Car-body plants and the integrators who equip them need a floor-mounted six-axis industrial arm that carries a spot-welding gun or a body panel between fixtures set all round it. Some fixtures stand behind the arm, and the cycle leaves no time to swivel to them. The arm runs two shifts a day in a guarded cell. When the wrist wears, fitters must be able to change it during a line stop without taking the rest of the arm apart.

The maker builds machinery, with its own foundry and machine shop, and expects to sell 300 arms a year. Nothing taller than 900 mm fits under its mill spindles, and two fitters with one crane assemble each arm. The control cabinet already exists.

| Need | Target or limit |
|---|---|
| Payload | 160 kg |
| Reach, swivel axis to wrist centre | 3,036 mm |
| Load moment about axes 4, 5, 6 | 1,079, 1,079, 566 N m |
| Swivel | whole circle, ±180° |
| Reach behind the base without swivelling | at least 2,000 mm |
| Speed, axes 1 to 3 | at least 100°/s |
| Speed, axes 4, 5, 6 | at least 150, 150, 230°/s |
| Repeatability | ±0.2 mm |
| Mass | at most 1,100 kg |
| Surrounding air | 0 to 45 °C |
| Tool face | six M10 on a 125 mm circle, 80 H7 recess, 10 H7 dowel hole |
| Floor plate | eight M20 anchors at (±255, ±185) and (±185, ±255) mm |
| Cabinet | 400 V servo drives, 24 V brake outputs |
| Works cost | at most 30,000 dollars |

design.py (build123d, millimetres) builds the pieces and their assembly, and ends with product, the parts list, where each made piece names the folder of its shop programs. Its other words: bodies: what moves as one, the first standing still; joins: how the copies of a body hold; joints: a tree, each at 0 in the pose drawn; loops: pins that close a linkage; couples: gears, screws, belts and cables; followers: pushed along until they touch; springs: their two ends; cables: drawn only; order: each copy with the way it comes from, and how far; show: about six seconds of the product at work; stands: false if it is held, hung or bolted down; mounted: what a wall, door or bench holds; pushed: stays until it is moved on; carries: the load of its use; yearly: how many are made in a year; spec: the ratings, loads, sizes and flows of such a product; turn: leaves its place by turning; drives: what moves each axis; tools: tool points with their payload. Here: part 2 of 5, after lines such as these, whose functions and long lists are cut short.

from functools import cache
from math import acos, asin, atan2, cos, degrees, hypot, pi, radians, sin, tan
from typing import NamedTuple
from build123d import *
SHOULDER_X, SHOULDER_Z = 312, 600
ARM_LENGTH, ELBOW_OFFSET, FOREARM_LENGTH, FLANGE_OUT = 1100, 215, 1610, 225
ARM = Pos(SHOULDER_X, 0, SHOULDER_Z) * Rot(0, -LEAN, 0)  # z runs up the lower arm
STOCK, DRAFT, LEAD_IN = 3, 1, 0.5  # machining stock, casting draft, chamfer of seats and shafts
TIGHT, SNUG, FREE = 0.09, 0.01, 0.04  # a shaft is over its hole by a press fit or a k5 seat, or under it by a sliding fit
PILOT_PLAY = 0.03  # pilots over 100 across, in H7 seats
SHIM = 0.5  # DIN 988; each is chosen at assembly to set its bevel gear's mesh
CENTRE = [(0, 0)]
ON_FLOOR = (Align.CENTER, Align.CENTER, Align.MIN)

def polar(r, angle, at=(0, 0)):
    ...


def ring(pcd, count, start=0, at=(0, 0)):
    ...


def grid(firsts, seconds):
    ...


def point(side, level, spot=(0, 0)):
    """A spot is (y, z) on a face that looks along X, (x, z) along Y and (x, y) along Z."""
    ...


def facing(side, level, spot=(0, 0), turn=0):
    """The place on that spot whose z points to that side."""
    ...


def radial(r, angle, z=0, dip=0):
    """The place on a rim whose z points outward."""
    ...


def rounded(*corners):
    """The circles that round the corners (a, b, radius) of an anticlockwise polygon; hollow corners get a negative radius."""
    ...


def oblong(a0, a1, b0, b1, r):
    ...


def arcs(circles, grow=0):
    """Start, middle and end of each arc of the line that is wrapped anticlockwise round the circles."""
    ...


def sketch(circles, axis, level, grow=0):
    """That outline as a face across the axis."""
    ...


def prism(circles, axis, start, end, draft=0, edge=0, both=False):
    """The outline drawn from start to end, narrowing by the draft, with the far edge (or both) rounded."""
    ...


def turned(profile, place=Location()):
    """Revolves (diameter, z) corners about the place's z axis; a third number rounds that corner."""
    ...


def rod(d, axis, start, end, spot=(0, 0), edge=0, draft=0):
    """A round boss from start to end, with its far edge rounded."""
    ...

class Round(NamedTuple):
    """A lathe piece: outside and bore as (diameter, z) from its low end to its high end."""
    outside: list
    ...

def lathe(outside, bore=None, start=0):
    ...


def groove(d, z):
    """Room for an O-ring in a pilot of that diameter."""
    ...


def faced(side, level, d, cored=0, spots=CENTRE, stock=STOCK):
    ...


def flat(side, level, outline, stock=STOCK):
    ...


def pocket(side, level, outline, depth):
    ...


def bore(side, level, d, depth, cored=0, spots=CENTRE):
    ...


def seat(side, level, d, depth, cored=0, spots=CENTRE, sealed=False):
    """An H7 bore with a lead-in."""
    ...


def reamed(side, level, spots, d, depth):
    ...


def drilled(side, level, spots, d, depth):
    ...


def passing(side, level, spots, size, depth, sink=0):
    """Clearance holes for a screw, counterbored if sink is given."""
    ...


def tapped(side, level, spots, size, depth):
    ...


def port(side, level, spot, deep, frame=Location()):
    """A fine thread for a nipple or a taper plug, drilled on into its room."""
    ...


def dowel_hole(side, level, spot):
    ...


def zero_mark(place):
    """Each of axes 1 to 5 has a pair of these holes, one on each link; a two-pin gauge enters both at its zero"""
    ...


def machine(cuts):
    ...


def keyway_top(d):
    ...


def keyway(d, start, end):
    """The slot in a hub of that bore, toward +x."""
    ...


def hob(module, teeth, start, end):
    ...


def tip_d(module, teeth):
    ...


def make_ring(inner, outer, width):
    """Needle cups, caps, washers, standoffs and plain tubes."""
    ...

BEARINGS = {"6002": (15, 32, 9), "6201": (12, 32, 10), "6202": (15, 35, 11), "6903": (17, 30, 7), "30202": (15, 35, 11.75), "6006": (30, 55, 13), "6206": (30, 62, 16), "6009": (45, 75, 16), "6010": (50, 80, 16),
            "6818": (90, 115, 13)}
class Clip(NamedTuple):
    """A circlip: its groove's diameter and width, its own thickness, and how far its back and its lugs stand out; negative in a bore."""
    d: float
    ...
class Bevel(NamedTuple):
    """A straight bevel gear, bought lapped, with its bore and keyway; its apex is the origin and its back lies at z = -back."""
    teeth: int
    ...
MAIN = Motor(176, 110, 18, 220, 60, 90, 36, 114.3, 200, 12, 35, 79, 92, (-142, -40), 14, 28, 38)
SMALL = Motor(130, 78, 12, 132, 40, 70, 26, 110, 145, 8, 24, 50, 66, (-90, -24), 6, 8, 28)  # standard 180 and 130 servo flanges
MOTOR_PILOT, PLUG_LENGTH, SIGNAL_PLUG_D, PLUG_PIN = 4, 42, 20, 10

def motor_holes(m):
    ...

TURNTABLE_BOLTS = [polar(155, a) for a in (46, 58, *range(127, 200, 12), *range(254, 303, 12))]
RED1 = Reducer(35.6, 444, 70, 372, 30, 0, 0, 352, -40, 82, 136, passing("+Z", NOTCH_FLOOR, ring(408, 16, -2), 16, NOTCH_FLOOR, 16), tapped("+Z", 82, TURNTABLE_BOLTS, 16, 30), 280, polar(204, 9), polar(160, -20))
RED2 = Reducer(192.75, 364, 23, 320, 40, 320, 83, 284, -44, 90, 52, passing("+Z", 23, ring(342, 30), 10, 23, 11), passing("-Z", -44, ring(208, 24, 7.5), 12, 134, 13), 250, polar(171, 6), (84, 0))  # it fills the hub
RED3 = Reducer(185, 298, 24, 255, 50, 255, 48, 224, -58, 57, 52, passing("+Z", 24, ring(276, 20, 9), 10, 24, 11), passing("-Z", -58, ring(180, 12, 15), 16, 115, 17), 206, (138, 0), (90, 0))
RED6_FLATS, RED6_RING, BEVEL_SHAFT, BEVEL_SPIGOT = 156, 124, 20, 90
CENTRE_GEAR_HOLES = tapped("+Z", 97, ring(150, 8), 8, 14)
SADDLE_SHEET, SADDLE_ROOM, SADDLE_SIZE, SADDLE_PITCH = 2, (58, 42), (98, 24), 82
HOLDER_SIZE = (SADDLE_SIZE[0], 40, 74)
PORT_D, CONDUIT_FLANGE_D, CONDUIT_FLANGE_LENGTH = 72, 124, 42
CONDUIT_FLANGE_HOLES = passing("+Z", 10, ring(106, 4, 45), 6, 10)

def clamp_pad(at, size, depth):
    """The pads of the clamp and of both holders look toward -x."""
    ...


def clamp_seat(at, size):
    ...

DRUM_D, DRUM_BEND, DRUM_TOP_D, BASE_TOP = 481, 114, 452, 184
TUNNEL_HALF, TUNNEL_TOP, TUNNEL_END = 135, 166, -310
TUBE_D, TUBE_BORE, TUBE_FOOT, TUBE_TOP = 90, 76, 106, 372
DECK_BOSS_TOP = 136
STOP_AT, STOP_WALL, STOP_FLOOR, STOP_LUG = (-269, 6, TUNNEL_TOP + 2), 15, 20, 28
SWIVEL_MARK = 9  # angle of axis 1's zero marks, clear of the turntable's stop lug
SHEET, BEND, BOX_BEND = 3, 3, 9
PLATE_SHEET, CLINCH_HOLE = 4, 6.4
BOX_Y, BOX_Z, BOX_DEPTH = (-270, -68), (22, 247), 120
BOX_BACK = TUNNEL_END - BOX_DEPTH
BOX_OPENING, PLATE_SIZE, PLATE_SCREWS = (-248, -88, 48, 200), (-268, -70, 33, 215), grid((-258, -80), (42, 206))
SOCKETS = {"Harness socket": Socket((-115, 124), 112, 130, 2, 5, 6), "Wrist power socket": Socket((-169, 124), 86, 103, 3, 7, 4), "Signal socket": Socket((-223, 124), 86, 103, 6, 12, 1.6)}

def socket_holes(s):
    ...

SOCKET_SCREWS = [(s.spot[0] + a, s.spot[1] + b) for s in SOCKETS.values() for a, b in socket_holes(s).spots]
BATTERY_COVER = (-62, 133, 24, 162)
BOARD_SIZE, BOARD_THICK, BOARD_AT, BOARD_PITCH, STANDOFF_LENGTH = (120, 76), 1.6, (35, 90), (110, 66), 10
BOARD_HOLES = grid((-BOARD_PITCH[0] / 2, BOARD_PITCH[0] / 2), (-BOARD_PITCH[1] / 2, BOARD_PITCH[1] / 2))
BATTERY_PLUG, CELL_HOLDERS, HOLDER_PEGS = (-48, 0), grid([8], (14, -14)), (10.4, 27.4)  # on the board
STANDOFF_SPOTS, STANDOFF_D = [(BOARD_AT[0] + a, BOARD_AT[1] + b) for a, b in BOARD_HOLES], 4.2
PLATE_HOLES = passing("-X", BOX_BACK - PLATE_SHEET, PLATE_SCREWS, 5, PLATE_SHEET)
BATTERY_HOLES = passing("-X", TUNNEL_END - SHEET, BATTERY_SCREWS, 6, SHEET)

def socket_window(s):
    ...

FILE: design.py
def make_box_wrap():
    (y0, y1), (z0, z1) = BOX_Y, BOX_Z
    with BuildPart() as wrap:
        add(prism(rounded((BOX_BACK, z0, BOX_BEND + SHEET), (TUNNEL_END, z0, 0), (TUNNEL_END, z1, 0), (BOX_BACK, z1, BOX_BEND + SHEET)), "Y", y0, y1))
        add(prism(oblong(BOX_BACK + SHEET, 0, z0 + SHEET, z1 - SHEET, BOX_BEND), "Y", y0, y1), mode=Mode.SUBTRACT)
        add(prism(oblong(*BOX_OPENING, 6), "X", BOX_BACK, BOX_BACK + SHEET), mode=Mode.SUBTRACT)
        machine([drilled("-X", BOX_BACK, PLATE_SCREWS, CLINCH_HOLE, SHEET)])
    return wrap.part


def make_connector_plate():
    with BuildPart() as plate:
        add(prism(oblong(*PLATE_SIZE, 6), "X", BOX_BACK, BOX_BACK - PLATE_SHEET))
        add([prism(socket_window(s), "X", BOX_BACK, BOX_BACK - PLATE_SHEET) for s in SOCKETS.values()], mode=Mode.SUBTRACT)
        machine([PLATE_HOLES, drilled("-X", BOX_BACK - PLATE_SHEET, SOCKET_SCREWS, 4, PLATE_SHEET)])
    return plate.part


def make_harness_socket(s):
    """The pins of its modules are drawn alike"""
    half = s.cutout / 2
    with BuildPart() as socket:
        add(prism(oblong(-22, 22, -s.pitch / 2 - 5, s.pitch / 2 + 5, 4), "Z", 0, 5))
        add(prism(oblong(-21, 21, -half - 3, half + 3, 6), "Z", 5, 28))
        add(prism(oblong(-16, 16, 3 - half, half - 3, 3), "Z", 0, -16))
        add(prism(oblong(-17, 17, 1 - half, half - 1, 3), "Z", 28, 14), mode=Mode.SUBTRACT)
        with Locations((0, 0, 14)), GridLocations(28 / s.columns, (s.cutout - 16) / s.rows, s.columns, s.rows):
            Cylinder(s.pin / 2, 10, align=ON_FLOOR)
        machine([socket_holes(s)])
    return socket.part


def make_battery_cover():
    with BuildPart() as cover:
        add(prism(oblong(*BATTERY_COVER, 8), "X", TUNNEL_END, TUNNEL_END - SHEET))
        machine([BATTERY_HOLES, drilled("-X", TUNNEL_END - SHEET, STANDOFF_SPOTS, STANDOFF_D, SHEET)])
    return cover.part


def make_backup_board():
    with BuildPart() as board:
        with BuildSketch():
            Rectangle(*BOARD_SIZE)
            with Locations(BOARD_HOLES):
                Circle(1.6, mode=Mode.SUBTRACT)
            with Locations([(x + peg, y) for x, y in CELL_HOLDERS for peg in HOLDER_PEGS]):
                Circle(1.55, mode=Mode.SUBTRACT)
        extrude(amount=BOARD_THICK)
    return board.part


# ------------------------------------------------------------------ axis 1 drive
SWIVEL_MODULE, CENTRE_TEETH, SWIVEL_TEETH = 2.5, 105, 25
MOTOR1_AT, MOTOR1_Z = (0, SWIVEL_MODULE * (CENTRE_TEETH + SWIVEL_TEETH) / 2), 368
CENTRE_GEAR_Z, CENTRE_GEAR_WIDTH, CENTRE_FLANGE_D = BASE_TOP + CENTRE_GEAR_HOLES.level - 3, 25, 172
TUBE_BEARING_Z, TUBE_LAND = CENTRE_GEAR_Z + CENTRE_GEAR_WIDTH - BEARINGS["6818"][2], 94
CABLE_TUBE = lathe([(TUBE_D + TIGHT, DECK_BOSS_TOP - TUBE_FOOT), (TUBE_LAND, TUBE_BEARING_Z - TUBE_FOOT), (TUBE_D, TUBE_TOP - TUBE_FOOT)], [(TUBE_BORE, TUBE_TOP - TUBE_FOOT)])
CENTRE_GEAR = lathe([(tip_d(SWIVEL_MODULE, CENTRE_TEETH), CENTRE_GEAR_WIDTH)], [(CENTRE_FLANGE_D, 3), (107, CENTRE_GEAR_WIDTH - BEARINGS["6818"][2]), (BEARINGS["6818"][1] - SNUG, CENTRE_GEAR_WIDTH)])
CENTRE_GEAR_CUTS = [passing("+Z", CENTRE_GEAR_WIDTH, CENTRE_GEAR_HOLES.spots, 8, CENTRE_GEAR_WIDTH + 1)]


class Gear(NamedTuple):
    """A hobbed spur gear with a keyed bore."""
    module: float
    teeth: int
    start: float
    end: float
    blank: Round
    shaft: int
    keyed: tuple
    set_screw: float = 0  # its height; it bears on the key
    grooves: tuple = ()  # in its bore: diameter, middle, width


def pinion(motor, module, teeth, start, width, hub, bearing_z=0):
    """Pushed on a motor's shaft up to the shoulder; start, and the seat of an outboard bearing, are measured from there."""
    fitted, end, relief = motor.out - MOTOR_PILOT - 2, start + width, 2 * keyway_top(motor.shaft) + 1.4
    bores = [(motor.shaft, fitted), (relief, bearing_z), (BEARINGS["6202"][1] - SNUG, end)] if bearing_z else [(motor.shaft, fitted), (relief + 2, end)] if end > fitted + 20 else [(motor.shaft, end)]
    return Gear(module, teeth, start, end, lathe([(hub, start), (tip_d(module, teeth), end)], bores), motor.shaft, (0, bores[0][1]), min(start / 2 + 3, 24))


SWIVEL_PINION = pinion(MAIN, SWIVEL_MODULE, SWIVEL_TEETH, 57, 29, 55)
SET_SCREW = 6


def set_screw_hole(gear):
    hub = next(d for d, z in gear.blank.outside if z > gear.set_screw) / 2
    return drilled("+X", hub, [(0, gear.set_screw)], SET_SCREW, hub - gear.shaft / 2)


@cache
def gear_part(name):
    gear = GEARS[name]
    with BuildPart() as part:
        add(gear.blank.solid())
        hob(gear.module, gear.teeth, gear.start, gear.end)
        if gear.shaft:
            add(keyway(gear.shaft, *gear.keyed), mode=Mode.SUBTRACT)
        if gear.set_screw:
            machine([set_screw_hole(gear)])
        for clip_groove in gear.grooves:
            add(turned_groove(*clip_groove, inside=True), mode=Mode.SUBTRACT)
    return part.part


def make_cable_tube():
    with BuildPart() as tube:
        add(CABLE_TUBE.solid())
    return tube.part


def make_centre_gear():
    with BuildPart() as gear:
        add(CENTRE_GEAR.solid())
        hob(SWIVEL_MODULE, CENTRE_TEETH, 0, CENTRE_GEAR_WIDTH)
        machine(CENTRE_GEAR_CUTS)
    return gear.part


# ------------------------------------------------------------------ turntable
DISC_D, DISC_Z, CARRIER_TOP = 530, (259, 300), BASE_TOP + RED1.high
STEP_LOW, STEP_HIGH = (380, 332), (360, 364)  # diameter, top
GEAR_ROOM_D, GEAR_ROOM_TOP, PINION_ROOM_D, TUBE_SEAL = 276, 342, 80, (TUBE_D, 110, 12)
SHOULDER, HUB_D, HOUSING_Y = (SHOULDER_X, SHOULDER_Z), 370, (-45, 76)
# The floor of the gusset's room ends over the disc's rim, so that the wall in front of it props the shoulder housing on the disc
GUSSET_ROOM = [(248, 332, 20), (334, 392, 10), (*SHOULDER, -HUB_D / 2 - 8), (146, 470, 10), (152, 392, 16), (212, 380, -10), (226, 326, 16)]
PLATE_D, PLATE_THICK, PLATE_PILOT_D, PLATE_PILOT, PLATE_PCD = 280, 22, 230, 12, 256  # motor plates
SHOULDER_PLATE_Y = 52
SPRING_Y, PIVOT, EAR_GAP, EAR_THICK, EAR_BACK = -252, (-140, 414), 76, 30, -103
PLATFORM_Z, BLOCK_SCREW = (286, 308), 52
EAR_YS = [SPRING_Y + way * (EAR_GAP + EAR_THICK) / 2 for way in (-1, 1)]
BUFFER_D, BUFFER_THICK, SHOULDER_BUFFER = 44, 21, polar(205, -49, SHOULDER)
BUFFER_CORE, BUFFER_SPIGOT, BLOCK_HALF = 32, 24, 69
TURNTABLE_HOLES = passing("+Z", MOTOR1_Z + STOCK, TURNTABLE_BOLTS, 16, MOTOR1_Z + STOCK + 1 - CARRIER_TOP, 30)
FIXTURE_LUGS, LUG_BOTTOM = grid((-112, 112), [262]), 280
SHOULDER_MARK = 165  # angle of the zero marks on both hubs
TURNTABLE_JIG = [drilled("+Z", PLATFORM_Z[1] + 2, [(105, -300), *FIXTURE_LUGS], 10, 52),  # fixture holes
                 zero_mark(Rot(0, 0, SWIVEL_MARK) * facing("+X", DISC_D / 2 - 0.3, (0, 270))), zero_mark(facing("-Y", -30, SHOULDER) * radial(HUB_D / 2, SHOULDER_MARK))]
TABLE_FILLER, TABLE_CLAMP, TABLE_HOLDER = port("+Z", STEP_HIGH[1], (-95, -40), STEP_HIGH[1] - GEAR_ROOM_TOP + 4), (115, 10, 574), (115, 10, 700)
MOTOR1_HOLES = tapped("+Z", MOTOR1_Z, ring(MAIN.pcd, 4, 45, MOTOR1_AT), MAIN.screw, 21)


def buffer_seat(level, spot):
    """The buffer's core stands in a bore, so that its screw takes no shear"""
    return [seat("-Y", level, BUFFER_CORE, BUFFER_SPIGOT, 0, [spot]), tapped("-Y", level + BUFFER_SPIGOT, [spot], 10, 19)]


TURNTABLE_CUTS = [
    faced("-Z", DISC_Z[0], DISC_D + 8, RED1.carrier_d - 10),
    seat("-Z", DISC_Z[0], RED1.carrier_d, CARRIER_TOP - DISC_Z[0], GEAR_ROOM_D - 10),
    dowel_hole("-Z", CARRIER_TOP, RED1.carrier_pin),
    flat("+Z", MOTOR1_Z, oblong(-94, 94, MOTOR1_AT[1] - 94, MOTOR1_AT[1] + 94, 16)),
    seat("+Z", MOTOR1_Z, MAIN.pilot, MOTOR_PILOT + 3, PINION_ROOM_D - 4, [MOTOR1_AT]),
    MOTOR1_HOLES,
    seat("+Z", STEP_HIGH[1], TUBE_SEAL[1], TUBE_SEAL[2], 94),
    TURNTABLE_HOLES,
    TABLE_FILLER,
    faced("-Y", HOUSING_Y[0], HUB_D + 1, RED2.pilot_d - 10, [SHOULDER]),
    seat("-Y", HOUSING_Y[0], RED2.pilot_d, RED2.pilot + 2, RED2.pilot_d - 10, [SHOULDER], sealed=True),
    dowel_hole("-Y", HOUSING_Y[0], (SHOULDER_X + RED2.case_pin[0], SHOULDER_Z + RED2.case_pin[1])),
    tapped("-Y", HOUSING_Y[0], [(SHOULDER_X + x, SHOULDER_Z + z) for x, z in RED2.case_holes.spots], RED2.case_holes.size, 21),
    faced("-Y", HOUSING_Y[0], BUFFER_D + 4, 0, [SHOULDER_BUFFER]),
    *buffer_seat(HOUSING_Y[0], SHOULDER_BUFFER),
    bore("+Y", HOUSING_Y[1], PLATE_D + 2, HOUSING_Y[1] - SHOULDER_PLATE_Y, PLATE_PILOT_D - 10, [SHOULDER]),
    seat("+Y", SHOULDER_PLATE_Y, PLATE_PILOT_D, 24, PLATE_PILOT_D - 10, [SHOULDER], sealed=True),
    tapped("+Y", SHOULDER_PLATE_Y, ring(PLATE_PCD, 8, 22.5, SHOULDER), 8, 15),
    *clamp_seat(TABLE_CLAMP, SADDLE_SIZE),
    *clamp_seat(TABLE_HOLDER, HOLDER_SIZE),
    flat("-X", EAR_BACK, oblong(EAR_YS[0] - 18, EAR_YS[1] + 18, PIVOT[1] - BLOCK_HALF, PIVOT[1] + 80, 0)),  # it leaves a ledge under each pivot block
    tapped("-X", EAR_BACK, grid(EAR_YS, (PIVOT[1] - BLOCK_SCREW, PIVOT[1] + BLOCK_SCREW)), 12, 24),
]


@cache
def turntable_casting():
    near, far = HOUSING_Y
    (low_d, low), (high_d, high) = STEP_LOW, STEP_HIGH
    with BuildPart() as table:
        add(turned([(0, DISC_Z[0] - STOCK), (DISC_D, DISC_Z[0] - STOCK), (DISC_D - 2, DISC_Z[1], 4), (low_d + 2, DISC_Z[1], 5), (low_d, low, 4), (high_d + 1, low, 3), (high_d, high, 4), (0, high)]))
        add(prism(oblong(-90, 90, MOTOR1_AT[1] - 90, MOTOR1_AT[1] + 88, 16), "Z", DISC_Z[1] - 5, MOTOR1_Z + STOCK))
        # platform, lifting pads and the ears of the gas spring
        add(prism(rounded((EAR_BACK - STOCK, -320, 4), (130, -320, 4), (130, -256, 8), (178, -190, 4), (EAR_BACK - STOCK, -150, 4)), "Z", PLATFORM_Z[0], PLATFORM_Z[1] - 2))
        for xs in ((70, 139), (-139, -69)):
            add(prism(oblong(*xs, -330, -258, 5), "Z", PLATFORM_Z[0] - 1, PLATFORM_Z[1] + 2, edge=3))
        add(rod(22, "Z", PLATFORM_Z[1], PLATFORM_Z[1] + 9, (-125, -316), 2))  # boss on the rear pad
        ear = rounded((EAR_BACK - STOCK, PLATFORM_Z[0], 0), (100, PLATFORM_Z[0], 0), (100, PLATFORM_Z[1] - 4, 0), (55, PLATFORM_Z[1] + 4, 60), (-36, 352, 110), (-50, PIVOT[1] + 70, 6), (EAR_BACK - STOCK, PIVOT[1] + 70, 0))
        for y in EAR_YS:
            add(prism(ear, "Y", y - EAR_THICK / 2, y + EAR_THICK / 2))
        add(prism(oblong(-76, -58, 343, 423, 4), "Y", -318, -328, edge=2))
        add([prism([(x, y, 16), (0.8 * x, 0.8 * y, 24)], "Z", LUG_BOTTOM, DISC_Z[1] - 2, edge=3) for x, y in FIXTURE_LUGS])
        add(prism(oblong(250, 308, -STOP_AT[1] - STOP_LUG / 2, -STOP_AT[1] + STOP_LUG / 2, 3), "Z", DISC_Z[1] - 8, DISC_Z[0] + 3))  # lug under the gusset for the stop of axis 1
        add([clamp_pad(TABLE_CLAMP, SADDLE_SIZE, 20), clamp_pad(TABLE_HOLDER, HOLDER_SIZE, 62)])
        # shoulder housing on its gusset, with the wall that braces it
        add(turned([(0, near - STOCK), (HUB_D, near - STOCK), (HUB_D, far, 5), (0, far)], facing("+Y", 0, SHOULDER)))
        add(prism(rounded((112, 280, 0), (300, 280, 30), (495, 487, 12), (470, 540, 0), (135, 640, 0), (112, 480, 100)), "Y", near - 1, far - 1))
        add(prism(rounded((-112, 350, 0), (127, 350, 0), (127, 440, 20), (85, 562, 30), (-112, 432, 20)), "Y", -92, -110, edge=4))
        add(prism(rounded((105, 350, 0), (126, 350, 0), (126, 440, 6), (105, 470, 0)), "Y", -100, near + 5))
        rib = [(170, 290), (237, 300), (389, 391), (380, 396), (340, 374), (255, 370), (215, 330), (170, 330)]
        root = [(170, 280), (298, 281), (404, 392), (380, 396), (340, 374), (255, 370), (215, 330), (170, 330)]
        loft([Face(Wire.make_polygon([(x, y, z) for x, z in line])) for y, line in ((-110, rib), (near + 2, root))], ruled=True)
        add(prism(rounded((272, 310, 0), (400, 310, 0), (400, 400, 0), (272, 400, 0)), "Y", -112, -100, edge=4), mode=Mode.SUBTRACT)  # step in the rib's face
        add(prism(rounded((290, 700, 0), (420, 690, 0), (458, 740, 8), (458, 777, 8), (436, 790, 8), (290, 790, 8)), "Y", far - 2, 45, edge=3))  # lifting lug
        add(prism(rounded((385, 392, 3), (488, 412, 6), (514, 430, 3), (470, 500, 3), (430, 470, 3)), "Y", 10, -62, edge=2))  # stop block
        add(rod(BUFFER_D + 10, "Y", -70, near - STOCK, SHOULDER_BUFFER), mode=Mode.SUBTRACT)
        add(rod(HUB_D + 2, "Y", -70, near - STOCK, SHOULDER), mode=Mode.SUBTRACT)
        add([prism([(*polar(186, a, SHOULDER), 26) for a in way], "Y", -112, near - STOCK) for way in ((-72, -56), (-42, -28))], mode=Mode.SUBTRACT)  # ways of the stop dogs
        # cored rooms
        add(turned([(0, near - STOCK), (RED2.pilot_d - 2 * STOCK, near - STOCK), (RED2.pilot_d - 2 * STOCK, 14, 8), (PLATE_PILOT_D - 2 * STOCK, 29), (PLATE_PILOT_D - 2 * STOCK, SHOULDER_PLATE_Y + STOCK),
                    (PLATE_D - 4, SHOULDER_PLATE_Y + STOCK), (PLATE_D - 4, far), (0, far)], facing("+Y", 0, SHOULDER)), mode=Mode.SUBTRACT)
        add(prism(GUSSET_ROOM, "Y", far, near + 20, edge=6), mode=Mode.SUBTRACT)
        add(turned([(0, DISC_Z[0] - STOCK), (RED1.carrier_d - 2 * STOCK, DISC_Z[0] - STOCK), (RED1.carrier_d - 2 * STOCK, CARRIER_TOP - STOCK), (GEAR_ROOM_D, CARRIER_TOP - STOCK),
                    (GEAR_ROOM_D, GEAR_ROOM_TOP, 12), (98, GEAR_ROOM_TOP), (98, high), (0, high)]), mode=Mode.SUBTRACT)
        add(rod(PINION_ROOM_D, "Z", CARRIER_TOP + 6, MOTOR1_Z + STOCK, MOTOR1_AT), mode=Mode.SUBTRACT)
        add([rod(30, "Z", GEAR_ROOM_TOP + 2, GEAR_ROOM_TOP - 10, spot, 4, 3) for spot in MOTOR1_HOLES.spots[2:]])  # bosses that keep the motor's inner screws out of the grease
    return table.part


def make_turntable():
    with BuildPart() as table:
        add(turntable_casting())
        machine(TURNTABLE_JIG + TURNTABLE_CUTS)
    return table.part


# motor plate of axes 2 and 3; z = 0 is the motor's face
INPUT_SEAL = (RED2.input_d, 72, 10)
PLATE_RECESS, PLATE_END = MOTOR_PILOT + 2, PLATE_THICK + PLATE_PILOT
MOTOR_PLATE = lathe([(PLATE_D, PLATE_THICK), (PLATE_PILOT_D - PILOT_PLAY, PLATE_END)], [(MAIN.pilot, PLATE_RECESS), (INPUT_SEAL[1], PLATE_RECESS + 16), (60, PLATE_END)])
PLATE_RING_Z, PLATE_FILLER = PLATE_THICK + PLATE_PILOT / 2, port("-Z", 0, (0, 101), PLATE_END + 4)
MOTOR_PLATE_HOLES = passing("-Z", 0, ring(PLATE_PCD, 8, 22.5), 8, PLATE_THICK + 1, 9)
MOTOR_PLATE_CUTS = [MOTOR_PLATE_HOLES, tapped("-Z", 0, motor_holes(MAIN).spots, MAIN.screw, 21), PLATE_FILLER]


def make_motor_plate():
    with BuildPart() as plate:
        add(MOTOR_PLATE.solid())
        add(groove(PLATE_PILOT_D, PLATE_RING_Z), mode=Mode.SUBTRACT)
        machine(MOTOR_PLATE_CUTS)
    return plate.part


BUFFER_HOLE = passing("+Z", BUFFER_THICK, CENTRE, 10, BUFFER_THICK + BUFFER_SPIGOT, 11)


def make_buffer():
    """The sleeve takes a slow overrun, and the core then bears the drive's peak torque; a crash spends the buffer. Core and sleeve are drawn as one"""
    with BuildPart() as buffer:
        add([rod(BUFFER_D, "Z", 0, BUFFER_THICK, edge=3), rod(BUFFER_CORE - FREE, "Z", 0, -BUFFER_SPIGOT, edge=1)])
        machine([BUFFER_HOLE])
    return buffer.part


# ------------------------------------------------------------------ gas spring; z runs from the pivot to the pin in the lower arm
PIN_AT, PIN_D, EYE_D, EYE_WIDTH, CLEVIS_GAP, CLEVIS_Y = (200, 71), 40, 88, 60, 70, (-322, -184)  # the pivot blocks locate the spring; its other eye floats clear of the cast clevis
PIN_SPOT = (ARM * Pos(PIN_AT[0], SPRING_Y, PIN_AT[1])).position
SPRING_LINE = PIN_SPOT - point("+Y", SPRING_Y, PIVOT)
SPRING_LENGTH = SPRING_LINE.length
SPRING = Plane(point("+Y", SPRING_Y, PIVOT), x_dir=(0, 1, 0), z_dir=SPRING_LINE).location
CYLINDER_D, CYLINDER_END, ROD_D, ROD_COLLAR, COLLAR_D, PISTON_Z = 98, 316, 56, (135, 150), 78, (392, 420)
CYLINDER_BORE, ROD_BORE, GAS_ROOM_END = 86, 42, 556  # the hollow rod is part of the gas room
SPRING_STROKE = (PISTON_Z[1] - GAS_ROOM_END, 36)  # from the drawn length to each end; the arm meets its buffer 16 before
GAS_PORT = port("+Y", CYLINDER_D / 2, (0, GAS_ROOM_END + 10), 18)  # the spring is fitted and taken off empty, and is charged and bled here
# The folds lie over the bare rod. They span 169 as drawn, 200 with the arm upright and 49 on its buffer; their wall is 233 long. A bead in each cuff sits in a groove under its band.
BELLOWS_CRESTS, FOLD_DEPTH, CREST_R, CREASE_R, BELLOWS_WALL = (92, 101, 109, 116, 121, 124), 14, 8, 1.5, 2
BELLOWS_Z, BELLOWS_CUFF, CUFF_GRIP, BEAD = (ROD_COLLAR[0] + 2, CYLINDER_END + 14), 12, 0.4, (1, 3)  # the bead's height and width
CUFFS = [(COLLAR_D, BELLOWS_Z[0] + BELLOWS_CUFF / 2 - 1), (CYLINDER_D, BELLOWS_Z[1] - BELLOWS_CUFF / 2 + 1)]  # what each grips, and where its bead lies
BLOCK = rounded((-37, -33, 4), (-1, -33, 7), (-1, -BLOCK_HALF, 4), (37, -BLOCK_HALF, 0), (37, BLOCK_HALF, 0), (-1, BLOCK_HALF, 4), (-1, 33, 7), (-37, 33, 4))
BLOCK_BORE = 22

BLOCK_HOLES = passing("-X", -1, [(y, EAR_THICK / 2) for y in (-BLOCK_SCREW, BLOCK_SCREW)], 12, 39, 13)
BLOCK_CUTS = [seat("+Z", EAR_THICK, PIN_D, BLOCK_BORE), BLOCK_HOLES]
PIVOT_PIN = lathe([(PIN_D - FREE, EAR_GAP + 2 * BLOCK_BORE - 1)])
PIN_CAP = 13
CLEVIS_PIN = lathe([(88, PIN_CAP), (PIN_D - FREE, PIN_CAP + CLEVIS_Y[1] - CLEVIS_Y[0] - 4)])
PIN_LOCK_Y, PIN_LOCK_ANGLE, PIN_LOCK_SCREW = -201, -70, (8, 40)  # a set screw in the inner ear stands in a groove of the pin
PIN_GROOVE = (36, PIN_CAP + PIN_LOCK_Y - CLEVIS_Y[0], 9)  # diameter, middle, width
PIN_LOCK_PLANE = facing("-Y", PIN_LOCK_Y, PIN_AT)
PIN_LOCK = tapped("+Z", 0, CENTRE, PIN_LOCK_SCREW[0], 44)._replace(frame=PIN_LOCK_PLANE * radial(61, PIN_LOCK_ANGLE))


def turned_groove(d, middle, width, inside=False):
    other = 0 if inside else d + 8
    return turned([(d, middle - width / 2), (other, middle - width / 2), (other, middle + width / 2), (d, middle + width / 2)])


def make_pivot_block():
    with BuildPart() as block:
        add(prism(BLOCK, "Z", 0, EAR_THICK))
        machine(BLOCK_CUTS)
    return block.part


def make_pivot_pin():
    with BuildPart() as pin:
        add(PIVOT_PIN.solid())
    return pin.part


def make_clevis_pin():
    with BuildPart() as pin:
        add(CLEVIS_PIN.solid())
        add(turned_groove(*PIN_GROOVE), mode=Mode.SUBTRACT)
    return pin.part


def bead_groove(d, z):
    return turned_groove(d - 2 * BEAD[0] - CUFF_GRIP, z, BEAD[1] + 0.2)


def make_spring_rod():
    with BuildPart() as piston:
        add(prism([(0, 0, 33), (28, ROD_COLLAR[0] - 8, 8), (-28, ROD_COLLAR[0] - 8, 8)], "X", -EYE_WIDTH / 2, EYE_WIDTH / 2, edge=3, both=True))
        add(rod(PIN_D + 18, "X", -EAR_GAP / 2 + 0.5, EAR_GAP / 2 - 0.5))
        add(lathe([(ROD_D, ROD_COLLAR[0]), (COLLAR_D, ROD_COLLAR[1]), (ROD_D, PISTON_Z[0]), (CYLINDER_BORE - 0.1, PISTON_Z[1])], start=100).solid())
        add([rod(ROD_BORE, "Z", 112, PISTON_Z[1]), rod(PIN_D + FREE, "X", -50, 50), bead_groove(*CUFFS[0])], mode=Mode.SUBTRACT)
        add([rod(5, "Z", *ROD_COLLAR, (way * 33, 0)) for way in (-1, 1)], mode=Mode.SUBTRACT)  # the bellows breathes through them
    return piston.part


def make_spring_cylinder():
    head, end = SPRING_LENGTH - 118, SPRING_LENGTH - 82
    with BuildPart() as cylinder:
        add(turned([(0, CYLINDER_END), (CYLINDER_D, CYLINDER_END, 2), (CYLINDER_D, head - 4), (CYLINDER_D - 5, head - 2), (CYLINDER_D, head), (CYLINDER_D, end - 14), (EYE_WIDTH - 2, end), (0, end)]))
        add(prism([(0, SPRING_LENGTH, EYE_D / 2), (-34, end - 20, 4), (34, end - 20, 4)], "X", -EYE_WIDTH / 2, EYE_WIDTH / 2, edge=3, both=True))
        add([rod(PIN_D + FREE, "X", -50, 50, (0, SPRING_LENGTH)), rod(ROD_D + 0.1, "Z", CYLINDER_END, PISTON_Z[0]), bead_groove(*CUFFS[1])], mode=Mode.SUBTRACT)
        add([rod(CYLINDER_BORE, "Z", PISTON_Z[0] - SPRING_STROKE[1], GAS_ROOM_END), rod(3, "Z", GAS_ROOM_END, GAS_PORT.spots[0][1], (0, 34))], mode=Mode.SUBTRACT)
        machine([GAS_PORT])
    return cylinder.part


def bellows_form(wall=0, beyond=0):
    """All that lies within the bellows' inside, or with its wall within its outside; beyond lengthens both cuffs."""
    (first, last), (low, high) = BELLOWS_Z, [(d - CUFF_GRIP) / 2 for d, _ in CUFFS]
    start, fold, crease = first + BELLOWS_CUFF, (last - first - 2 * BELLOWS_CUFF) / len(BELLOWS_CRESTS), CREASE_R + BELLOWS_WALL
    roots = [low, *[d / 2 - BELLOWS_WALL - FOLD_DEPTH for d in BELLOWS_CRESTS[1:]], high]
    circles = [(0, first - beyond, 0), (low + wall, first - beyond, 0)]
    for k, root in enumerate(roots):
        circles.append((root + crease, start + k * fold, wall - crease))
        circles += [(d / 2 - BELLOWS_WALL - CREST_R, start + (k + 0.5) * fold, CREST_R + wall) for d in BELLOWS_CRESTS[k : k + 1]]
    return Solid.revolve(sketch([*circles, (high + wall, last + beyond, 0), (0, last + beyond, 0)], "Y", 0), 360, Axis.Z)


def make_bellows():
    with BuildPart() as bellows:
        add(bellows_form(BELLOWS_WALL))
        add(bellows_form(), mode=Mode.SUBTRACT)
        add([Pos(0, 0, z - BEAD[1] / 2) * make_ring(d - CUFF_GRIP - 2 * BEAD[0], d, BEAD[1]) for d, z in CUFFS])
    return bellows.part


def make_band_clamp(on):
    """It squeezes the cuff by a quarter."""
    with BuildPart() as band:
        line = [(on, 0), (on, 2), (on + 3, 2), (on + 3, 11)]
        add(turned(line + [(d + 1.2, z - 0.6 * (z == 2)) for d, z in line[::-1]]))
    return band.part


# ------------------------------------------------------------------ lower arm; it parts at y = ARM_PARTING
ARM_PARTING, ARM_WALL, ARM_INNER, ELBOW_HUB_Y, ELBOW_HUB_D = CLEVIS_Y[1], 12, -70, -188, 316
CROWN_Y, CROWN_Z, CROWN_R, CHANNEL_DEPTH = -347, 650, 3800, 14
ELBOW_AT, ELBOW_FACE_Y = (0, ARM_LENGTH), -150
SHOULDER_SEAT_Y, ELBOW_SEAT_Y = HOUSING_Y[0] - RED2.high, ELBOW_FACE_Y - RED3.high
SHOULDER_FLOOR, ELBOW_FLOOR = -168, -248
ARM_UPPER = [(*polar(2000, 8, (183, 830)), -2000), (*ELBOW_AT, ELBOW_HUB_D / 2), (-428, 770, -380)]  # front hollow, elbow hub, back hollow
ARM_OUTLINE = [(0, 0, HUB_D / 2), (10, 205, 248), *ARM_UPPER, (-140, 266, -112)]
HEEL = Vector(*arcs(ARM_OUTLINE)[-1][0])  # where the straight back ends
HEEL += (HEEL - Vector(*ARM_OUTLINE[-1][:2])).normalized() * 13
ARM_FRONT = [(*PIN_AT, 60), (258, 70, 30), (378, 180, -120), ARM_OUTLINE[1], *ARM_UPPER, (HEEL.X, HEEL.Y, 13), (44, 110, -123), (98, 146, -60)]
CHANNEL = [(185, 262, 10), (106, 975, 10), (-24, 960, 10), (-385, 760, -400), (47, 262, 10)]
WINDOW_D, WINDOWS, ARM_SLOT = 68, [(72, 781), (104, 381)], (84, 563, 621)
CLAMP_PADS, PAD_PROUD = [(28, 860), (94, 860), (66, 471), (134, 471)], 1
CABLE_PORTS, PORT_BOSS_D = [(-104, (75, 420)), (-160, (72, 640))], CONDUIT_FLANGE_D + 4  # level and spot in the inner face, below the sweep of the wrist motors
HUB_RECESS_D, GREASE_Z = 132, (-58, ARM_LENGTH - 46)
GREASE_HOLES = [port("-Y", floor - 3, (0, z), 52) for floor, z in zip((SHOULDER_FLOOR, ELBOW_FLOOR), GREASE_Z)]
FIXTURE_HOLES = drilled("+Y", -135, [(x + way * 20, z) for x, z in ((ARM_SLOT[0], ARM_SLOT[1] - 10), WINDOWS[0]) for way in (-1, 1)], 10, 70)  # in the inner wall: they hold the casting on the mill
ARM_JIG = [*GREASE_HOLES, FIXTURE_HOLES]
SHOULDER_DOGS, DOG_R = [(188, (-126, -138)), (190, (43.5, 57))], 18  # radius and angles of each stop dog's two round ends
DOG_CLEAR_D = RED2.flange_d + 7  # the shoulder's stop dogs pass outside the reducer's flange
ARM_MARKS = [zero_mark(facing("-Y", -90) * radial(HUB_D / 2 - 1.6, SHOULDER_MARK)), zero_mark(facing("+X", 165.6, (-206, ARM_LENGTH - 10)))]
ARM_CUTS = [
    faced("+Y", ARM_INNER, RED2.flange_d + 4, RED2.body_d),
    seat("+Y", SHOULDER_SEAT_Y + 5, RED2.carrier_d, 5, HUB_RECESS_D - 4),
    tapped("+Y", SHOULDER_SEAT_Y, RED2.carrier_holes.spots, RED2.carrier_holes.size, 22),
    dowel_hole("+Y", SHOULDER_SEAT_Y, RED2.carrier_pin),
    faced("+Y", ELBOW_HUB_Y, ELBOW_HUB_D + 4, RED3.body_d, [ELBOW_AT], ARM_PARTING - ELBOW_HUB_Y),
    seat("+Y", ELBOW_SEAT_Y + 5, RED3.carrier_d, 5, HUB_RECESS_D - 4, [ELBOW_AT]),
    tapped("+Y", ELBOW_SEAT_Y, [(x, ARM_LENGTH + z) for x, z in RED3.carrier_holes.spots], 16, 26),
    dowel_hole("+Y", ELBOW_SEAT_Y, (RED3.carrier_pin[0], ARM_LENGTH + RED3.carrier_pin[1])),
    *[cut for level, spot in CABLE_PORTS for cut in (faced("+Y", level, PORT_BOSS_D + 2, PORT_D - 10, [spot]), bore("+Y", level, PORT_D, 16, PORT_D - 10, [spot]),
                                                     tapped("+Y", level, [(spot[0] + x, spot[1] + z) for x, z in CONDUIT_FLANGE_HOLES.spots], 6, 12))],
    faced("-Y", CLEVIS_Y[0], 92, 0, [PIN_AT], 6),
    seat("-Y", CLEVIS_Y[0], PIN_D, CLEVIS_Y[1] - CLEVIS_Y[0], 0, [PIN_AT]),
]


def crown(z, inward=0):
    return CROWN_Y + inward + (z - CROWN_Z) ** 2 / (2 * CROWN_R)


def arm_side(outer=0, inner=0):
    """The arm seen from the front, between its crowned outer face and its swept inner face."""
    ear, hub, parting = CLEVIS_Y[0] + outer, ARM_INNER - inner, ARM_PARTING - inner
    sweep = rounded((ear, -250, 0), (hub, -250, 0), (hub, 215, 160), (-176 - inner, 620, 700), (-166 - inner, 905, 20), (parting, 935, 20), (parting, 1400, 0), (crown(1400, outer - 2), 1400, 0))
    return prism([*sweep, (CROWN_Y + CROWN_R, CROWN_Z, CROWN_R - outer), (CLEVIS_Y[0] - 400, 190, -400 - outer)], "X", -400, 400)


def dish(d, floor, spot, boss_z):
    """The hollow in the middle of a hub, with the boss of its grease hole."""
    add(turned([(0, 0), (d, 0), (d - 22, 7), (0, 7)], facing("+Y", floor, spot)), mode=Mode.SUBTRACT)
    add(rod(38, "Y", floor + 8, floor - 3, (0, boss_z), 3, 20))


@cache
def arm_outside():
    side = arm_side()
    with BuildPart() as front:
        add(prism(ARM_FRONT, "Y", ARM_PARTING, CROWN_Y - 5, DRAFT))
        add(side, mode=Mode.INTERSECT)
        fillet([e for e in front.edges() if e.bounding_box().max.Y < -280 and e.bounding_box().size.Z > 0.01], 7)
    with BuildPart() as ramp:
        line = [(-400, 250), (crown(250, -4), 250), (crown(315, CHANNEL_DEPTH), 315)]
        with BuildSketch(Plane.YZ):
            with BuildLine():
                Polyline(line)
                ThreePointArc(line[-1], (crown(CROWN_Z, CHANNEL_DEPTH), CROWN_Z), (crown(895, CHANNEL_DEPTH), 895))
                Polyline((crown(895, CHANNEL_DEPTH), 895), (crown(950, -3), 950), (-400, 950), line[0])
            make_face()
        extrude(amount=300, both=True)
        add(prism(CHANNEL, "Y", CROWN_Y - 1, CROWN_Y + 40, 10), mode=Mode.INTERSECT)
    with BuildPart() as arm:
        add(prism(ARM_OUTLINE, "Y", ARM_PARTING, ARM_INNER, DRAFT))
        add(side, mode=Mode.INTERSECT)
        add(rod(HUB_D - 34, "Y", ARM_PARTING, SHOULDER_FLOOR, edge=6, draft=3), mode=Mode.SUBTRACT)
        add(front.part)
        web = rounded((ARM_PARTING + 1, -42, 0), (ARM_PARTING + 1, 30, 0), (ARM_PARTING - 30, 30, 0), (ARM_PARTING - 12, -6, 60))
        add((prism(web, "X", 150, 200) & prism(ARM_OUTLINE, "Y", ARM_PARTING, ARM_PARTING - 31, DRAFT)) - rod(HUB_D - 33, "Y", ARM_PARTING + 2, -220))  # the inner ear runs out into the hub's rim
        add([prism([(*polar(232, a, ARM_OUTLINE[1]), 10), (*polar(250, a, ARM_OUTLINE[1]), 5)], "Y", ARM_INNER - 2, ARM_INNER + 6, edge=2) for a in (-16.5, -24.5)])  # two lugs behind the front edge
        add([ramp.part, rod(ELBOW_HUB_D - 26, "Y", CROWN_Y, ELBOW_FLOOR, ELBOW_AT, 8, 2)], mode=Mode.SUBTRACT)
        dish(164, SHOULDER_FLOOR, (0, 0), GREASE_Z[0])
        dish(124, ELBOW_FLOOR, ELBOW_AT, GREASE_Z[1])
        for way in (-1, 1):  # bosses for cable guards
            add(rod(33, "Y", SHOULDER_FLOOR + 2, ARM_PARTING - 5, (way * 87, -141), 3, 2))
            add(rod(35, "Y", ELBOW_FLOOR + 2, -318, (way * 88, ARM_LENGTH + 105), 3, 2))
        add(rod(60, "Y", ELBOW_FLOOR + 2, crown(ARM_LENGTH, 5), polar(166, 182, ELBOW_AT), 3, 1) & rod(ELBOW_HUB_D - 12, "Y", -400, 0, ELBOW_AT))
        for x, z in CLAMP_PADS:
            add(prism(oblong(x - 12, x + 12, z - 26, z + 26, 6), "Y", crown(z, CHANNEL_DEPTH + 3), crown(z, -PAD_PROUD), 4, 2))
        add(prism(rounded((20, 1240, 4), (75, 1215, 4), (68, 1272, 6)), "Y", ARM_PARTING, -233, DRAFT, 2))  # lifting lug
        add(prism(oblong(140, 166, 1075, 1130, 4), "Y", ARM_PARTING, -228, DRAFT, 2))  # pad for the zero mark
        add(rod(RED2.flange_d, "Y", ARM_INNER - 2, ARM_INNER + STOCK, draft=3))
        for d, face, floor, spot in ((RED2.body_d, ARM_INNER + STOCK, SHOULDER_SEAT_Y, (0, 0)), (RED3.body_d, ARM_PARTING, ELBOW_SEAT_Y, ELBOW_AT)):  # cups round the reducers
            add([rod(d + 12, "Y", face, floor + 5, spot, 4, 2), rod(HUB_RECESS_D, "Y", floor + 6, floor - 8, spot, 2, 2)], mode=Mode.SUBTRACT)
        # the stop dogs meet their buffer or lug 1.5 to 2.5 degrees past each end of the range
        for r, angles in SHOULDER_DOGS:
            add(prism([(*polar(r, a), DOG_R) for a in angles], "Y", ARM_INNER - 40, HOUSING_Y[0] - 7, DRAFT, 3) - rod(DOG_CLEAR_D, "Y", ARM_INNER, HOUSING_Y[0]))
        add(prism([(*polar(190, a, ELBOW_AT), 20) for a in (279.5, 304.5)], "Y", ARM_PARTING, ELBOW_FACE_Y - 3, DRAFT, 3))  # axis 3
        add([rod(PORT_BOSS_D + 2, "Y", level - 44, level + STOCK, spot, draft=2) for level, spot in CABLE_PORTS])
    return arm.part


@cache
def arm_core():
    """The hollow of the arm, with the clevis gap and the openings that carry the core."""
    hollow = [(176, 285, 60), (134, 895, 25), (-26, 895, 25), (*ARM_UPPER[2][:2], ARM_UPPER[2][2] - ARM_WALL - 3), (16, 312, 25)]
    with BuildPart() as core:
        add(prism(hollow, "Y", -400, 0))
        add(prism([(0, 0, -HUB_D / 2), (194, 118, 12), (205, 200, 36), *hollow[::4], (-10, 215, 14)], "Y", ARM_PARTING + ARM_WALL + 2, 0))  # round the shoulder's hub
        add(prism([(98, 890, 30), (132, 890, 24), (137, 978, 12)], "Y", -400, 0))  # beside the elbow's
        add(arm_side(CHANNEL_DEPTH + ARM_WALL, ARM_WALL + 3), mode=Mode.INTERSECT)
        gap = rounded((150, -10, 10), (305, -10, 10), (298, 56, 6), (252, 56, 5), (246, 110, 30), (215, 270, 25), (0, 300, 20), (-45, 245, 10))
        add(prism(gap, "Y", SPRING_Y - CLEVIS_GAP / 2, SPRING_Y + CLEVIS_GAP / 2))
        x, z0, z1 = ARM_SLOT
        add([rod(WINDOW_D, "Y", CROWN_Y - 30, -290, spot, draft=-2) for spot in WINDOWS] + [prism([(x, z0, WINDOW_D / 2), (x, z1, WINDOW_D / 2)], "Y", CROWN_Y - 30, -290, -2)])
        add([rod(PORT_D - 2 * STOCK, "Y", -220, level + 20, spot) for level, spot in CABLE_PORTS])
    return core.part


def make_lower_arm():
    with BuildPart() as arm:
        add(arm_outside())
        add(arm_core(), mode=Mode.SUBTRACT)
        machine([*ARM_JIG, *ARM_MARKS, PIN_LOCK, *ARM_CUTS])
    return arm.part


# ------------------------------------------------------------------ wrist gearbox ahead of the elbow; x is measured from axis 3
SPUR_MODULE, SPUR_CENTRES, SPUR_WIDTH = 2, 95, 18
WRIST_PLATE_X, GEARBOX_X = (95, 112), (112, 238)
SHAFT_TEETH = {4: 65, 5: 50, 6: 45}
PINION_BOSS_D = {4: 92, 5: 120, 6: 128}
MOTOR_ANGLE = {4: 140, 5: 51, 6: -38}  # round axis 4, from +y toward +z
MESH_X = {4: 186, 5: 153, 6: 118}
PINION_ROOM_X = {n: max(x + SPUR_WIDTH, WRIST_PLATE_X[0] + SMALL.out) + 6 for n, x in MESH_X.items()}
AXIS4 = (0, ELBOW_OFFSET)
MOTOR_SPOT = {n: polar(SPUR_CENTRES, a, AXIS4) for n, a in MOTOR_ANGLE.items()}
PINION_X = WRIST_PLATE_X[0] + MOTOR_PILOT + 2
ROOT_PLATE_X, ROOT_BEARING_X, ROOT_PLATE_D, ROOT_SEAL = 228, 236, 160, (55, 72, 8)
ROLL_CLIP, ROOT_CLIP, ROLL_COLLAR = Clip(65, 2.15, 2, -5.5, -7.3), Clip(83.5, 2.65, 2.5, -7, -8.5), 7  # DIN 472 for bores of 62 and 80: they hold the middle and the outer shaft rearward
# The pinion of axis 4 reaches far beyond its motor's shaft, so a bearing under its teeth carries it on a pin in the housing.
PINION_BEARING_X, PINION_PIN_DEPTH = MESH_X[4] + 4, 16
PINION_PIN_FACE = bore("-X", PINION_ROOM_X[4], 24, 2, spots=[MOTOR_SPOT[4]])
PINION_PIN_HOLE = reamed("-X", PINION_ROOM_X[4] + PINION_PIN_FACE.depth, [MOTOR_SPOT[4]], BEARINGS["6202"][0], PINION_PIN_DEPTH + 1)
PINION_PIN = lathe([(PINION_PIN_HOLE.d, BEARINGS["6202"][2] + 0.5), (20, PINION_PIN_HOLE.level - PINION_BEARING_X), (PINION_PIN_HOLE.d + 0.03, PINION_PIN_HOLE.level + PINION_PIN_DEPTH - PINION_BEARING_X)], start=-1)
OUTER_D, MIDDLE_D, INNER_D = 50, 30, 15


def wrist_pinion(n):
    return pinion(SMALL, SPUR_MODULE, SPUR_CENTRES - SHAFT_TEETH[n], MESH_X[n] - 1 - PINION_X, SPUR_WIDTH + 2, 46, (PINION_BEARING_X - PINION_X) * (n == 4))


def shaft_gear(n, before, after, bores, shaft, keyed):
    teeth, start = SHAFT_TEETH[n], before[-1][1] if before else 0
    return Gear(SPUR_MODULE, teeth, start, start + SPUR_WIDTH, lathe([*before, (tip_d(SPUR_MODULE, teeth), start + SPUR_WIDTH), *after], bores), shaft, keyed)


CHEEK_TEETH, CHEEK_GEAR_Y, CHEEK_GEAR_WIDTH = 25, 71, 14
CHEEK_PITCH = SPUR_MODULE * CHEEK_TEETH
MITRE_BACK, MITRE_FRONT, WHEEL_BACK, WHEEL_FRONT, PINION_BACK = 32, 15.5, 44, 24, 72  # from the apex to the shoulder and to the tip of each shaft
MITRE = Bevel(20, 20, 9, INNER_D, 28, MITRE_BACK - SHIM, 21, 6)
BEND_PINION, BEND_WHEEL = Bevel(28, 42, 12, MIDDLE_D, 46, PINION_BACK - SHIM, 42, SET_SCREW, -58), Bevel(42, 28, 12, BEVEL_SHAFT, 40, WHEEL_BACK - SHIM, 32, 8)
END_WASHER = {6: (6.4, 17, 3), 8: (8.4, 23, 4)}  # DIN 6340
CARTRIDGE_D, CARTRIDGE_END = 45, 70
ROLL_KEYED = (ROLL_COLLAR + SPUR_WIDTH, ROLL_COLLAR + ROOT_BEARING_X - MESH_X[4])
ROLL_GROOVE = (ROLL_CLIP.d, ROLL_COLLAR - ROLL_CLIP.width / 2, ROLL_CLIP.width)
GEARS = {
    "Swivel pinion": SWIVEL_PINION,
    "Roll pinion": wrist_pinion(4),
    "Bend pinion": wrist_pinion(5),
    "Twist pinion": wrist_pinion(6),
    "Roll gear": shaft_gear(4, [(74, ROLL_COLLAR)], [(74, ROLL_KEYED[1] - 11), (60, ROLL_KEYED[1])], [(BEARINGS["6206"][1] - SNUG, ROLL_COLLAR + BEARINGS["6206"][2]), (58, ROLL_KEYED[0]), (OUTER_D, ROLL_KEYED[1])],
                            OUTER_D, ROLL_KEYED)._replace(set_screw=ROLL_KEYED[0] + 12, grooves=(ROLL_GROOVE,)),
    "Bend gear": shaft_gear(5, [], [(48, 22), (42, 33)], [(MIDDLE_D, 33)], MIDDLE_D, (0, 33)),
    "Twist gear": shaft_gear(6, [(19, 6)], [(32, 35)], [(INNER_D, 35)], INNER_D, (0, 35))._replace(set_screw=29),  # reached through the inspection hole
    "Idler": Gear(SPUR_MODULE, CHEEK_TEETH, 0, CHEEK_GEAR_WIDTH, lathe([(tip_d(SPUR_MODULE, CHEEK_TEETH), CHEEK_GEAR_WIDTH)], [(BEARINGS["6201"][1] - SNUG, 12), (27, CHEEK_GEAR_WIDTH)]), 0, ()),
}

# ------------------------------------------------------------------ elbow housing
RING_D, ELBOW_PLATE_Y, GEARBOX_D, GEARBOX_ROOM_D = 320, -37, 224, 146
SIDE_Y, SIGHT_AT, SIGHT_D = -145, (150, 223), 60
USER_BOX, USER_FRONT, USER_BACK, USER_WALL = (-110, 110, -85, 95), 252, 150, 7
USER_PROP = 30  # the box's wall on the reducer's side props the gearbox on the ring
PANEL_THICK, PANEL_RIM, PANEL_RECESS = 10, 17, 4
PANEL_SCREWS = grid((USER_BOX[0] + 11, USER_BOX[1] - 11), (USER_BOX[2] + 11, USER_BOX[3] - 11))
WRIST_PLATE_SCREWS = [polar(r, a, AXIS4) for r, a in ((98, 6.5), (98, 95.5), (93, 197), (98, 208), (98, 279))]  # all clear of the inspection hole and the pinions' rooms
WRIST_PLATE_DOWELS = [polar(88, a, AXIS4) for a in (188, 267)]
FOREARM_PCD, FOREARM_SCREWS = 203, 12
ELBOW_BUFFER, USER_SOCKET, USER_ENTRY, USER_ENTRY_D = polar(190, 75), (218, 10), (48, 0), 30
GEARBOX_FILLER, GEARBOX_DRAIN = port("+Y", 170, (135, 156), 52), port("+Y", GEARBOX_D / 2, (200, ELBOW_OFFSET), 43)
FOREARM_PINS = [polar(FOREARM_PCD / 2, a) for a in (20, 170)]
TOP_PAD, ELBOW_HOLDER = (208, 232, 358), (-165, -92, 0)
GUARD_X, GUARD_Y, GUARD_TOP = 92, (-12, USER_BOX[1] - 2), USER_BOX[2] + 34
GUARD_HOLES = passing("-X", USER_BACK - SHEET, grid((40, 85), [GUARD_TOP - 10]), 6, SHEET)
HOUSING_CUTS = [
    faced("-Y", ELBOW_FACE_Y, RED3.flange_d + 8, RED3.pilot_d - 10),
    seat("-Y", ELBOW_FACE_Y, RED3.pilot_d, RED3.pilot + 2, RED3.pilot_d - 10, sealed=True),
    dowel_hole("-Y", ELBOW_FACE_Y, RED3.case_pin),
    tapped("-Y", ELBOW_FACE_Y, RED3.case_holes.spots, 10, 21),
    *buffer_seat(SIDE_Y, ELBOW_BUFFER),
    seat("-Y", SIDE_Y, SIGHT_D, 26, SIGHT_D - 10, [SIGHT_AT]),
    faced("+Y", ELBOW_PLATE_Y, PLATE_D + 4, PLATE_PILOT_D - 10),
    seat("+Y", ELBOW_PLATE_Y, PLATE_PILOT_D, 28, PLATE_PILOT_D - 10, sealed=True),
    tapped("+Y", ELBOW_PLATE_Y, ring(PLATE_PCD, 8, 22.5), 8, 15),
    tapped("+Y", USER_BOX[1], [USER_SOCKET], 24, USER_WALL + 4),
    GEARBOX_FILLER,
    faced("+X", GEARBOX_X[1], GEARBOX_D + 6, GEARBOX_ROOM_D - 4, [AXIS4]),
    seat("+X", GEARBOX_X[1], ROOT_PLATE_D, GEARBOX_X[1] - ROOT_PLATE_X, GEARBOX_ROOM_D - 4, [AXIS4], sealed=True),
    *[dowel_hole("+X", GEARBOX_X[1], (y, ELBOW_OFFSET + z)) for y, z in FOREARM_PINS],
    tapped("+X", GEARBOX_X[1], ring(FOREARM_PCD, FOREARM_SCREWS, 5, AXIS4), 10, 19),
    flat("+X", USER_FRONT, oblong(USER_BOX[0] - 5, USER_BOX[1] + 5, USER_BOX[2] - 5, USER_BOX[3] + 3, 0)),
    tapped("+X", USER_FRONT, PANEL_SCREWS, 5, 11),
]
WRIST_PLATE = rounded((-92, 134, 8), (-14, 119, 6), (-14, 102, 6), (4, 90, 4), (142, 90, 12), (142, 230, 20), (127, 356, 12), (-70, 366, 40), (-143, 340, 8), (-143, 176, 8))
HOUSING_CUTS += [
    flat("-X", GEARBOX_X[0], rounded((-150, 170, 4), (-92, 133, 4), (-30, 120, 4), (0, 91, 4), (142, 91, 4), (142, 352, 4), (-150, 352, 4))),
    tapped("-X", GEARBOX_X[0], WRIST_PLATE_SCREWS, 10, 22),
    *clamp_seat(ELBOW_HOLDER, HOLDER_SIZE),
    reamed("-X", GEARBOX_X[0], WRIST_PLATE_DOWELS, 8, 10),
]
HOUSING_JIG = [tapped("-X", USER_BACK, GUARD_HOLES.spots, 6, 18), GEARBOX_DRAIN, zero_mark(facing("+X", RING_D / 2 + 6, (-128, -10)))]
WRIST_PLATE_THICK = WRIST_PLATE_X[1] - WRIST_PLATE_X[0]
WRIST_PLATE_HOLES = passing("-X", WRIST_PLATE_X[0], WRIST_PLATE_SCREWS, 10, WRIST_PLATE_THICK + 1, 10.5)
RETAINER_WASHER = (4.3, 12, 1)  # two screws and washers keep the inner shaft's bearing in its seat
RETAINER_HOLES = tapped("+X", WRIST_PLATE_X[1], ring(41, 2, 0, AXIS4), 4, 9)
WRIST_PLATE_CUTS = [
    RETAINER_HOLES,
    seat("+X", WRIST_PLATE_X[1], BEARINGS["6002"][1] - SNUG, BEARINGS["6002"][2], 0, [AXIS4]),
    bore("+X", WRIST_PLATE_X[1], 26, BEARINGS["6002"][2] + 2, 0, [AXIS4]),
    reamed("+X", WRIST_PLATE_X[1], WRIST_PLATE_DOWELS, 8, 11),
    seat("-X", WRIST_PLATE_X[0], SMALL.pilot, MOTOR_PILOT + 2, 0, list(MOTOR_SPOT.values())),
    *[bore("-X", WRIST_PLATE_X[0], tip_d(SPUR_MODULE, SPUR_CENTRES - SHAFT_TEETH[n]) + 4, WRIST_PLATE_THICK + 1, 0, [spot]) for n, spot in MOTOR_SPOT.items()],
    tapped("-X", WRIST_PLATE_X[0], [p for spot in MOTOR_SPOT.values() for p in ring(SMALL.pcd, 4, 45, spot)], SMALL.screw, WRIST_PLATE_THICK + 3),
    WRIST_PLATE_HOLES,
]
PANEL = oblong(USER_BOX[0] + 2, USER_BOX[1] - 2, USER_BOX[2] + 2, USER_BOX[3] - 2, 6)
PANEL_HOLES = passing("+X", USER_FRONT + PANEL_THICK, PANEL_SCREWS, 5, PANEL_THICK + 1, 6)
PANEL_CUTS = [pocket("+X", USER_FRONT + PANEL_THICK, oblong(USER_BOX[0] + PANEL_RIM, USER_BOX[1] - PANEL_RIM, USER_BOX[2] + PANEL_RIM, USER_BOX[3] - PANEL_RIM, 7), PANEL_RECESS), PANEL_HOLES]


@cache
def housing_casting():
    back, clear, front = GEARBOX_X[0] - STOCK, GEARBOX_X[0] + 1, GEARBOX_X[1] + STOCK
    y0, y1, z0, z1 = USER_BOX
    with BuildPart() as housing:
        add(rod(GEARBOX_D, "X", back, front, AXIS4))
        add(prism(rounded((-120, 90, 0), (0, 90, 0), (-25, 122, 0), (-92, 134, 0), (-120, 152, 0)), "X", back, clear), mode=Mode.SUBTRACT)  # relief where no cutter reaches
        add(turned([(0, ELBOW_FACE_Y - STOCK), (RED3.flange_d + 4, ELBOW_FACE_Y - STOCK), (RED3.flange_d + 4, ELBOW_FACE_Y + 1), (RING_D, ELBOW_FACE_Y + 1, 4), (RING_D, -100, 5), (RING_D - 22, -92), (RING_D - 22, ELBOW_PLATE_Y - 2, 3),
                    (PLATE_D, ELBOW_PLATE_Y - 2), (PLATE_D, ELBOW_PLATE_Y + STOCK), (0, ELBOW_PLATE_Y + STOCK)], facing("+Y", 0)))
        for n, spot in MOTOR_SPOT.items():
            add(rod(PINION_BOSS_D[n], "X", back, PINION_ROOM_X[n] + 12, spot, 14))
        add(prism(oblong(back, 203, 177, 276, 3), "Y", -60, SIDE_Y, edge=3))  # face with the inspection hole
        add(prism(rounded((clear, 60, 0), (201, 60, 0), (201, 200, 0), (clear, 200, 0)), "Y", -45, SIDE_Y + 5, edge=3))
        add(prism(rounded((12, 130, 0), (clear, 80, 0), (clear, 112, 0), (80, 128, 0), (80, 207, 6), (24, 207, 14)), "Y", -118, SIDE_Y))  # lug for the buffer
        add(rod(22, "Y", -120, -106, ELBOW_BUFFER, 2))  # boss for its screw
        add(prism(oblong(128, 178, 105, 128, 9), "Y", -130, -164, edge=3))  # stop lug
        add(prism(oblong(-45, 45, 300, TOP_PAD[2], 5), "X", *TOP_PAD[:2], edge=3, both=True))
        add(prism(oblong(140, RING_D / 2 + 6, -58, 6, 4), "Y", -110, ELBOW_FACE_Y + 3, edge=2))  # pad for the zero mark
        add(prism(oblong(y1 - 42, y1 + 2, 123, 168, 6), "X", 203, GEARBOX_X[1] - 2, edge=3, both=True))  # lifting lug
        add(rod(32, "Y", 124, GEARBOX_FILLER.level, GEARBOX_FILLER.spots[0], 3, 3))  # grease filler
        add(clamp_pad(ELBOW_HOLDER, HOLDER_SIZE, 22))
        add(prism(oblong(y0, y1, z0, z1, 5), "X", USER_BACK, USER_FRONT + STOCK))
        add(prism(oblong(y0, ELBOW_PLATE_Y - 4, z0, z1, 5), "X", 100, USER_BACK + 1))
        add(prism(oblong(y0 + 1, 90, z1 - 5, 150, 8), "X", USER_BACK + 2, GEARBOX_X[1] - 6))
        # cored rooms
        add(turned([(0, ELBOW_FACE_Y - STOCK), (RED3.pilot_d - 2 * STOCK, ELBOW_FACE_Y - STOCK), (RED3.pilot_d - 2 * STOCK, -78, 6), (PLATE_PILOT_D - 2 * STOCK, -64), (PLATE_PILOT_D - 2 * STOCK, 0), (0, 0)], facing("+Y", 0)), mode=Mode.SUBTRACT)
        add([rod(GEARBOX_ROOM_D, "X", back, front, AXIS4), rod(SIGHT_D - 2 * STOCK, "Y", SIDE_Y, -60, SIGHT_AT)], mode=Mode.SUBTRACT)
        for n, spot in MOTOR_SPOT.items():
            add(rod(tip_d(SPUR_MODULE, SPUR_CENTRES - SHAFT_TEETH[n]) + 8, "X", back, PINION_ROOM_X[n], spot, 4), mode=Mode.SUBTRACT)
        add(prism(oblong(y0 + USER_PROP, y1 - USER_WALL, z0 + USER_WALL, z1 - USER_WALL, 32), "X", USER_FRONT + STOCK, RING_D / 2 + 6, edge=5), mode=Mode.SUBTRACT)
        add(rod(USER_ENTRY_D, "X", USER_BACK, USER_FRONT, USER_ENTRY), mode=Mode.SUBTRACT)
        add(prism([(-116, 100, 10), (-67, 66, 10), (-67, 132, 10), (-114, 166, 12)], "X", 144, 189, edge=8, both=True), mode=Mode.SUBTRACT)
    return housing.part


def make_elbow_housing():
    with BuildPart() as housing:
        add(housing_casting())
        machine([*HOUSING_JIG, *HOUSING_CUTS, PINION_PIN_FACE, PINION_PIN_HOLE])
    return housing.part


def make_pinion_pin():
    with BuildPart() as pin:
        add(PINION_PIN.solid())
    return pin.part


def make_wrist_motor_plate():
    """It is bedded on flange sealant, which also seals the motor screws' through holes; the film isn't drawn"""
    with BuildPart() as plate:
        add(prism(WRIST_PLATE, "X", *WRIST_PLATE_X))
        machine(WRIST_PLATE_CUTS)
    return plate.part


def make_user_panel():
    with BuildPart() as panel:
        add(prism(PANEL, "X", USER_FRONT, USER_FRONT + PANEL_THICK))
        machine(PANEL_CUTS)
    return panel.part


def make_motor_guard():
    low, back = USER_BOX[2], USER_BACK
    with BuildPart() as guard:
        add(prism(rounded((GUARD_X, low, 0), (back, low, BEND + SHEET), (back, GUARD_TOP, 0), (back - SHEET, GUARD_TOP, 0), (back - SHEET, low + SHEET, BEND), (GUARD_X, low + SHEET, 0)), "Y", *GUARD_Y))
        machine([GUARD_HOLES])
    return guard.part
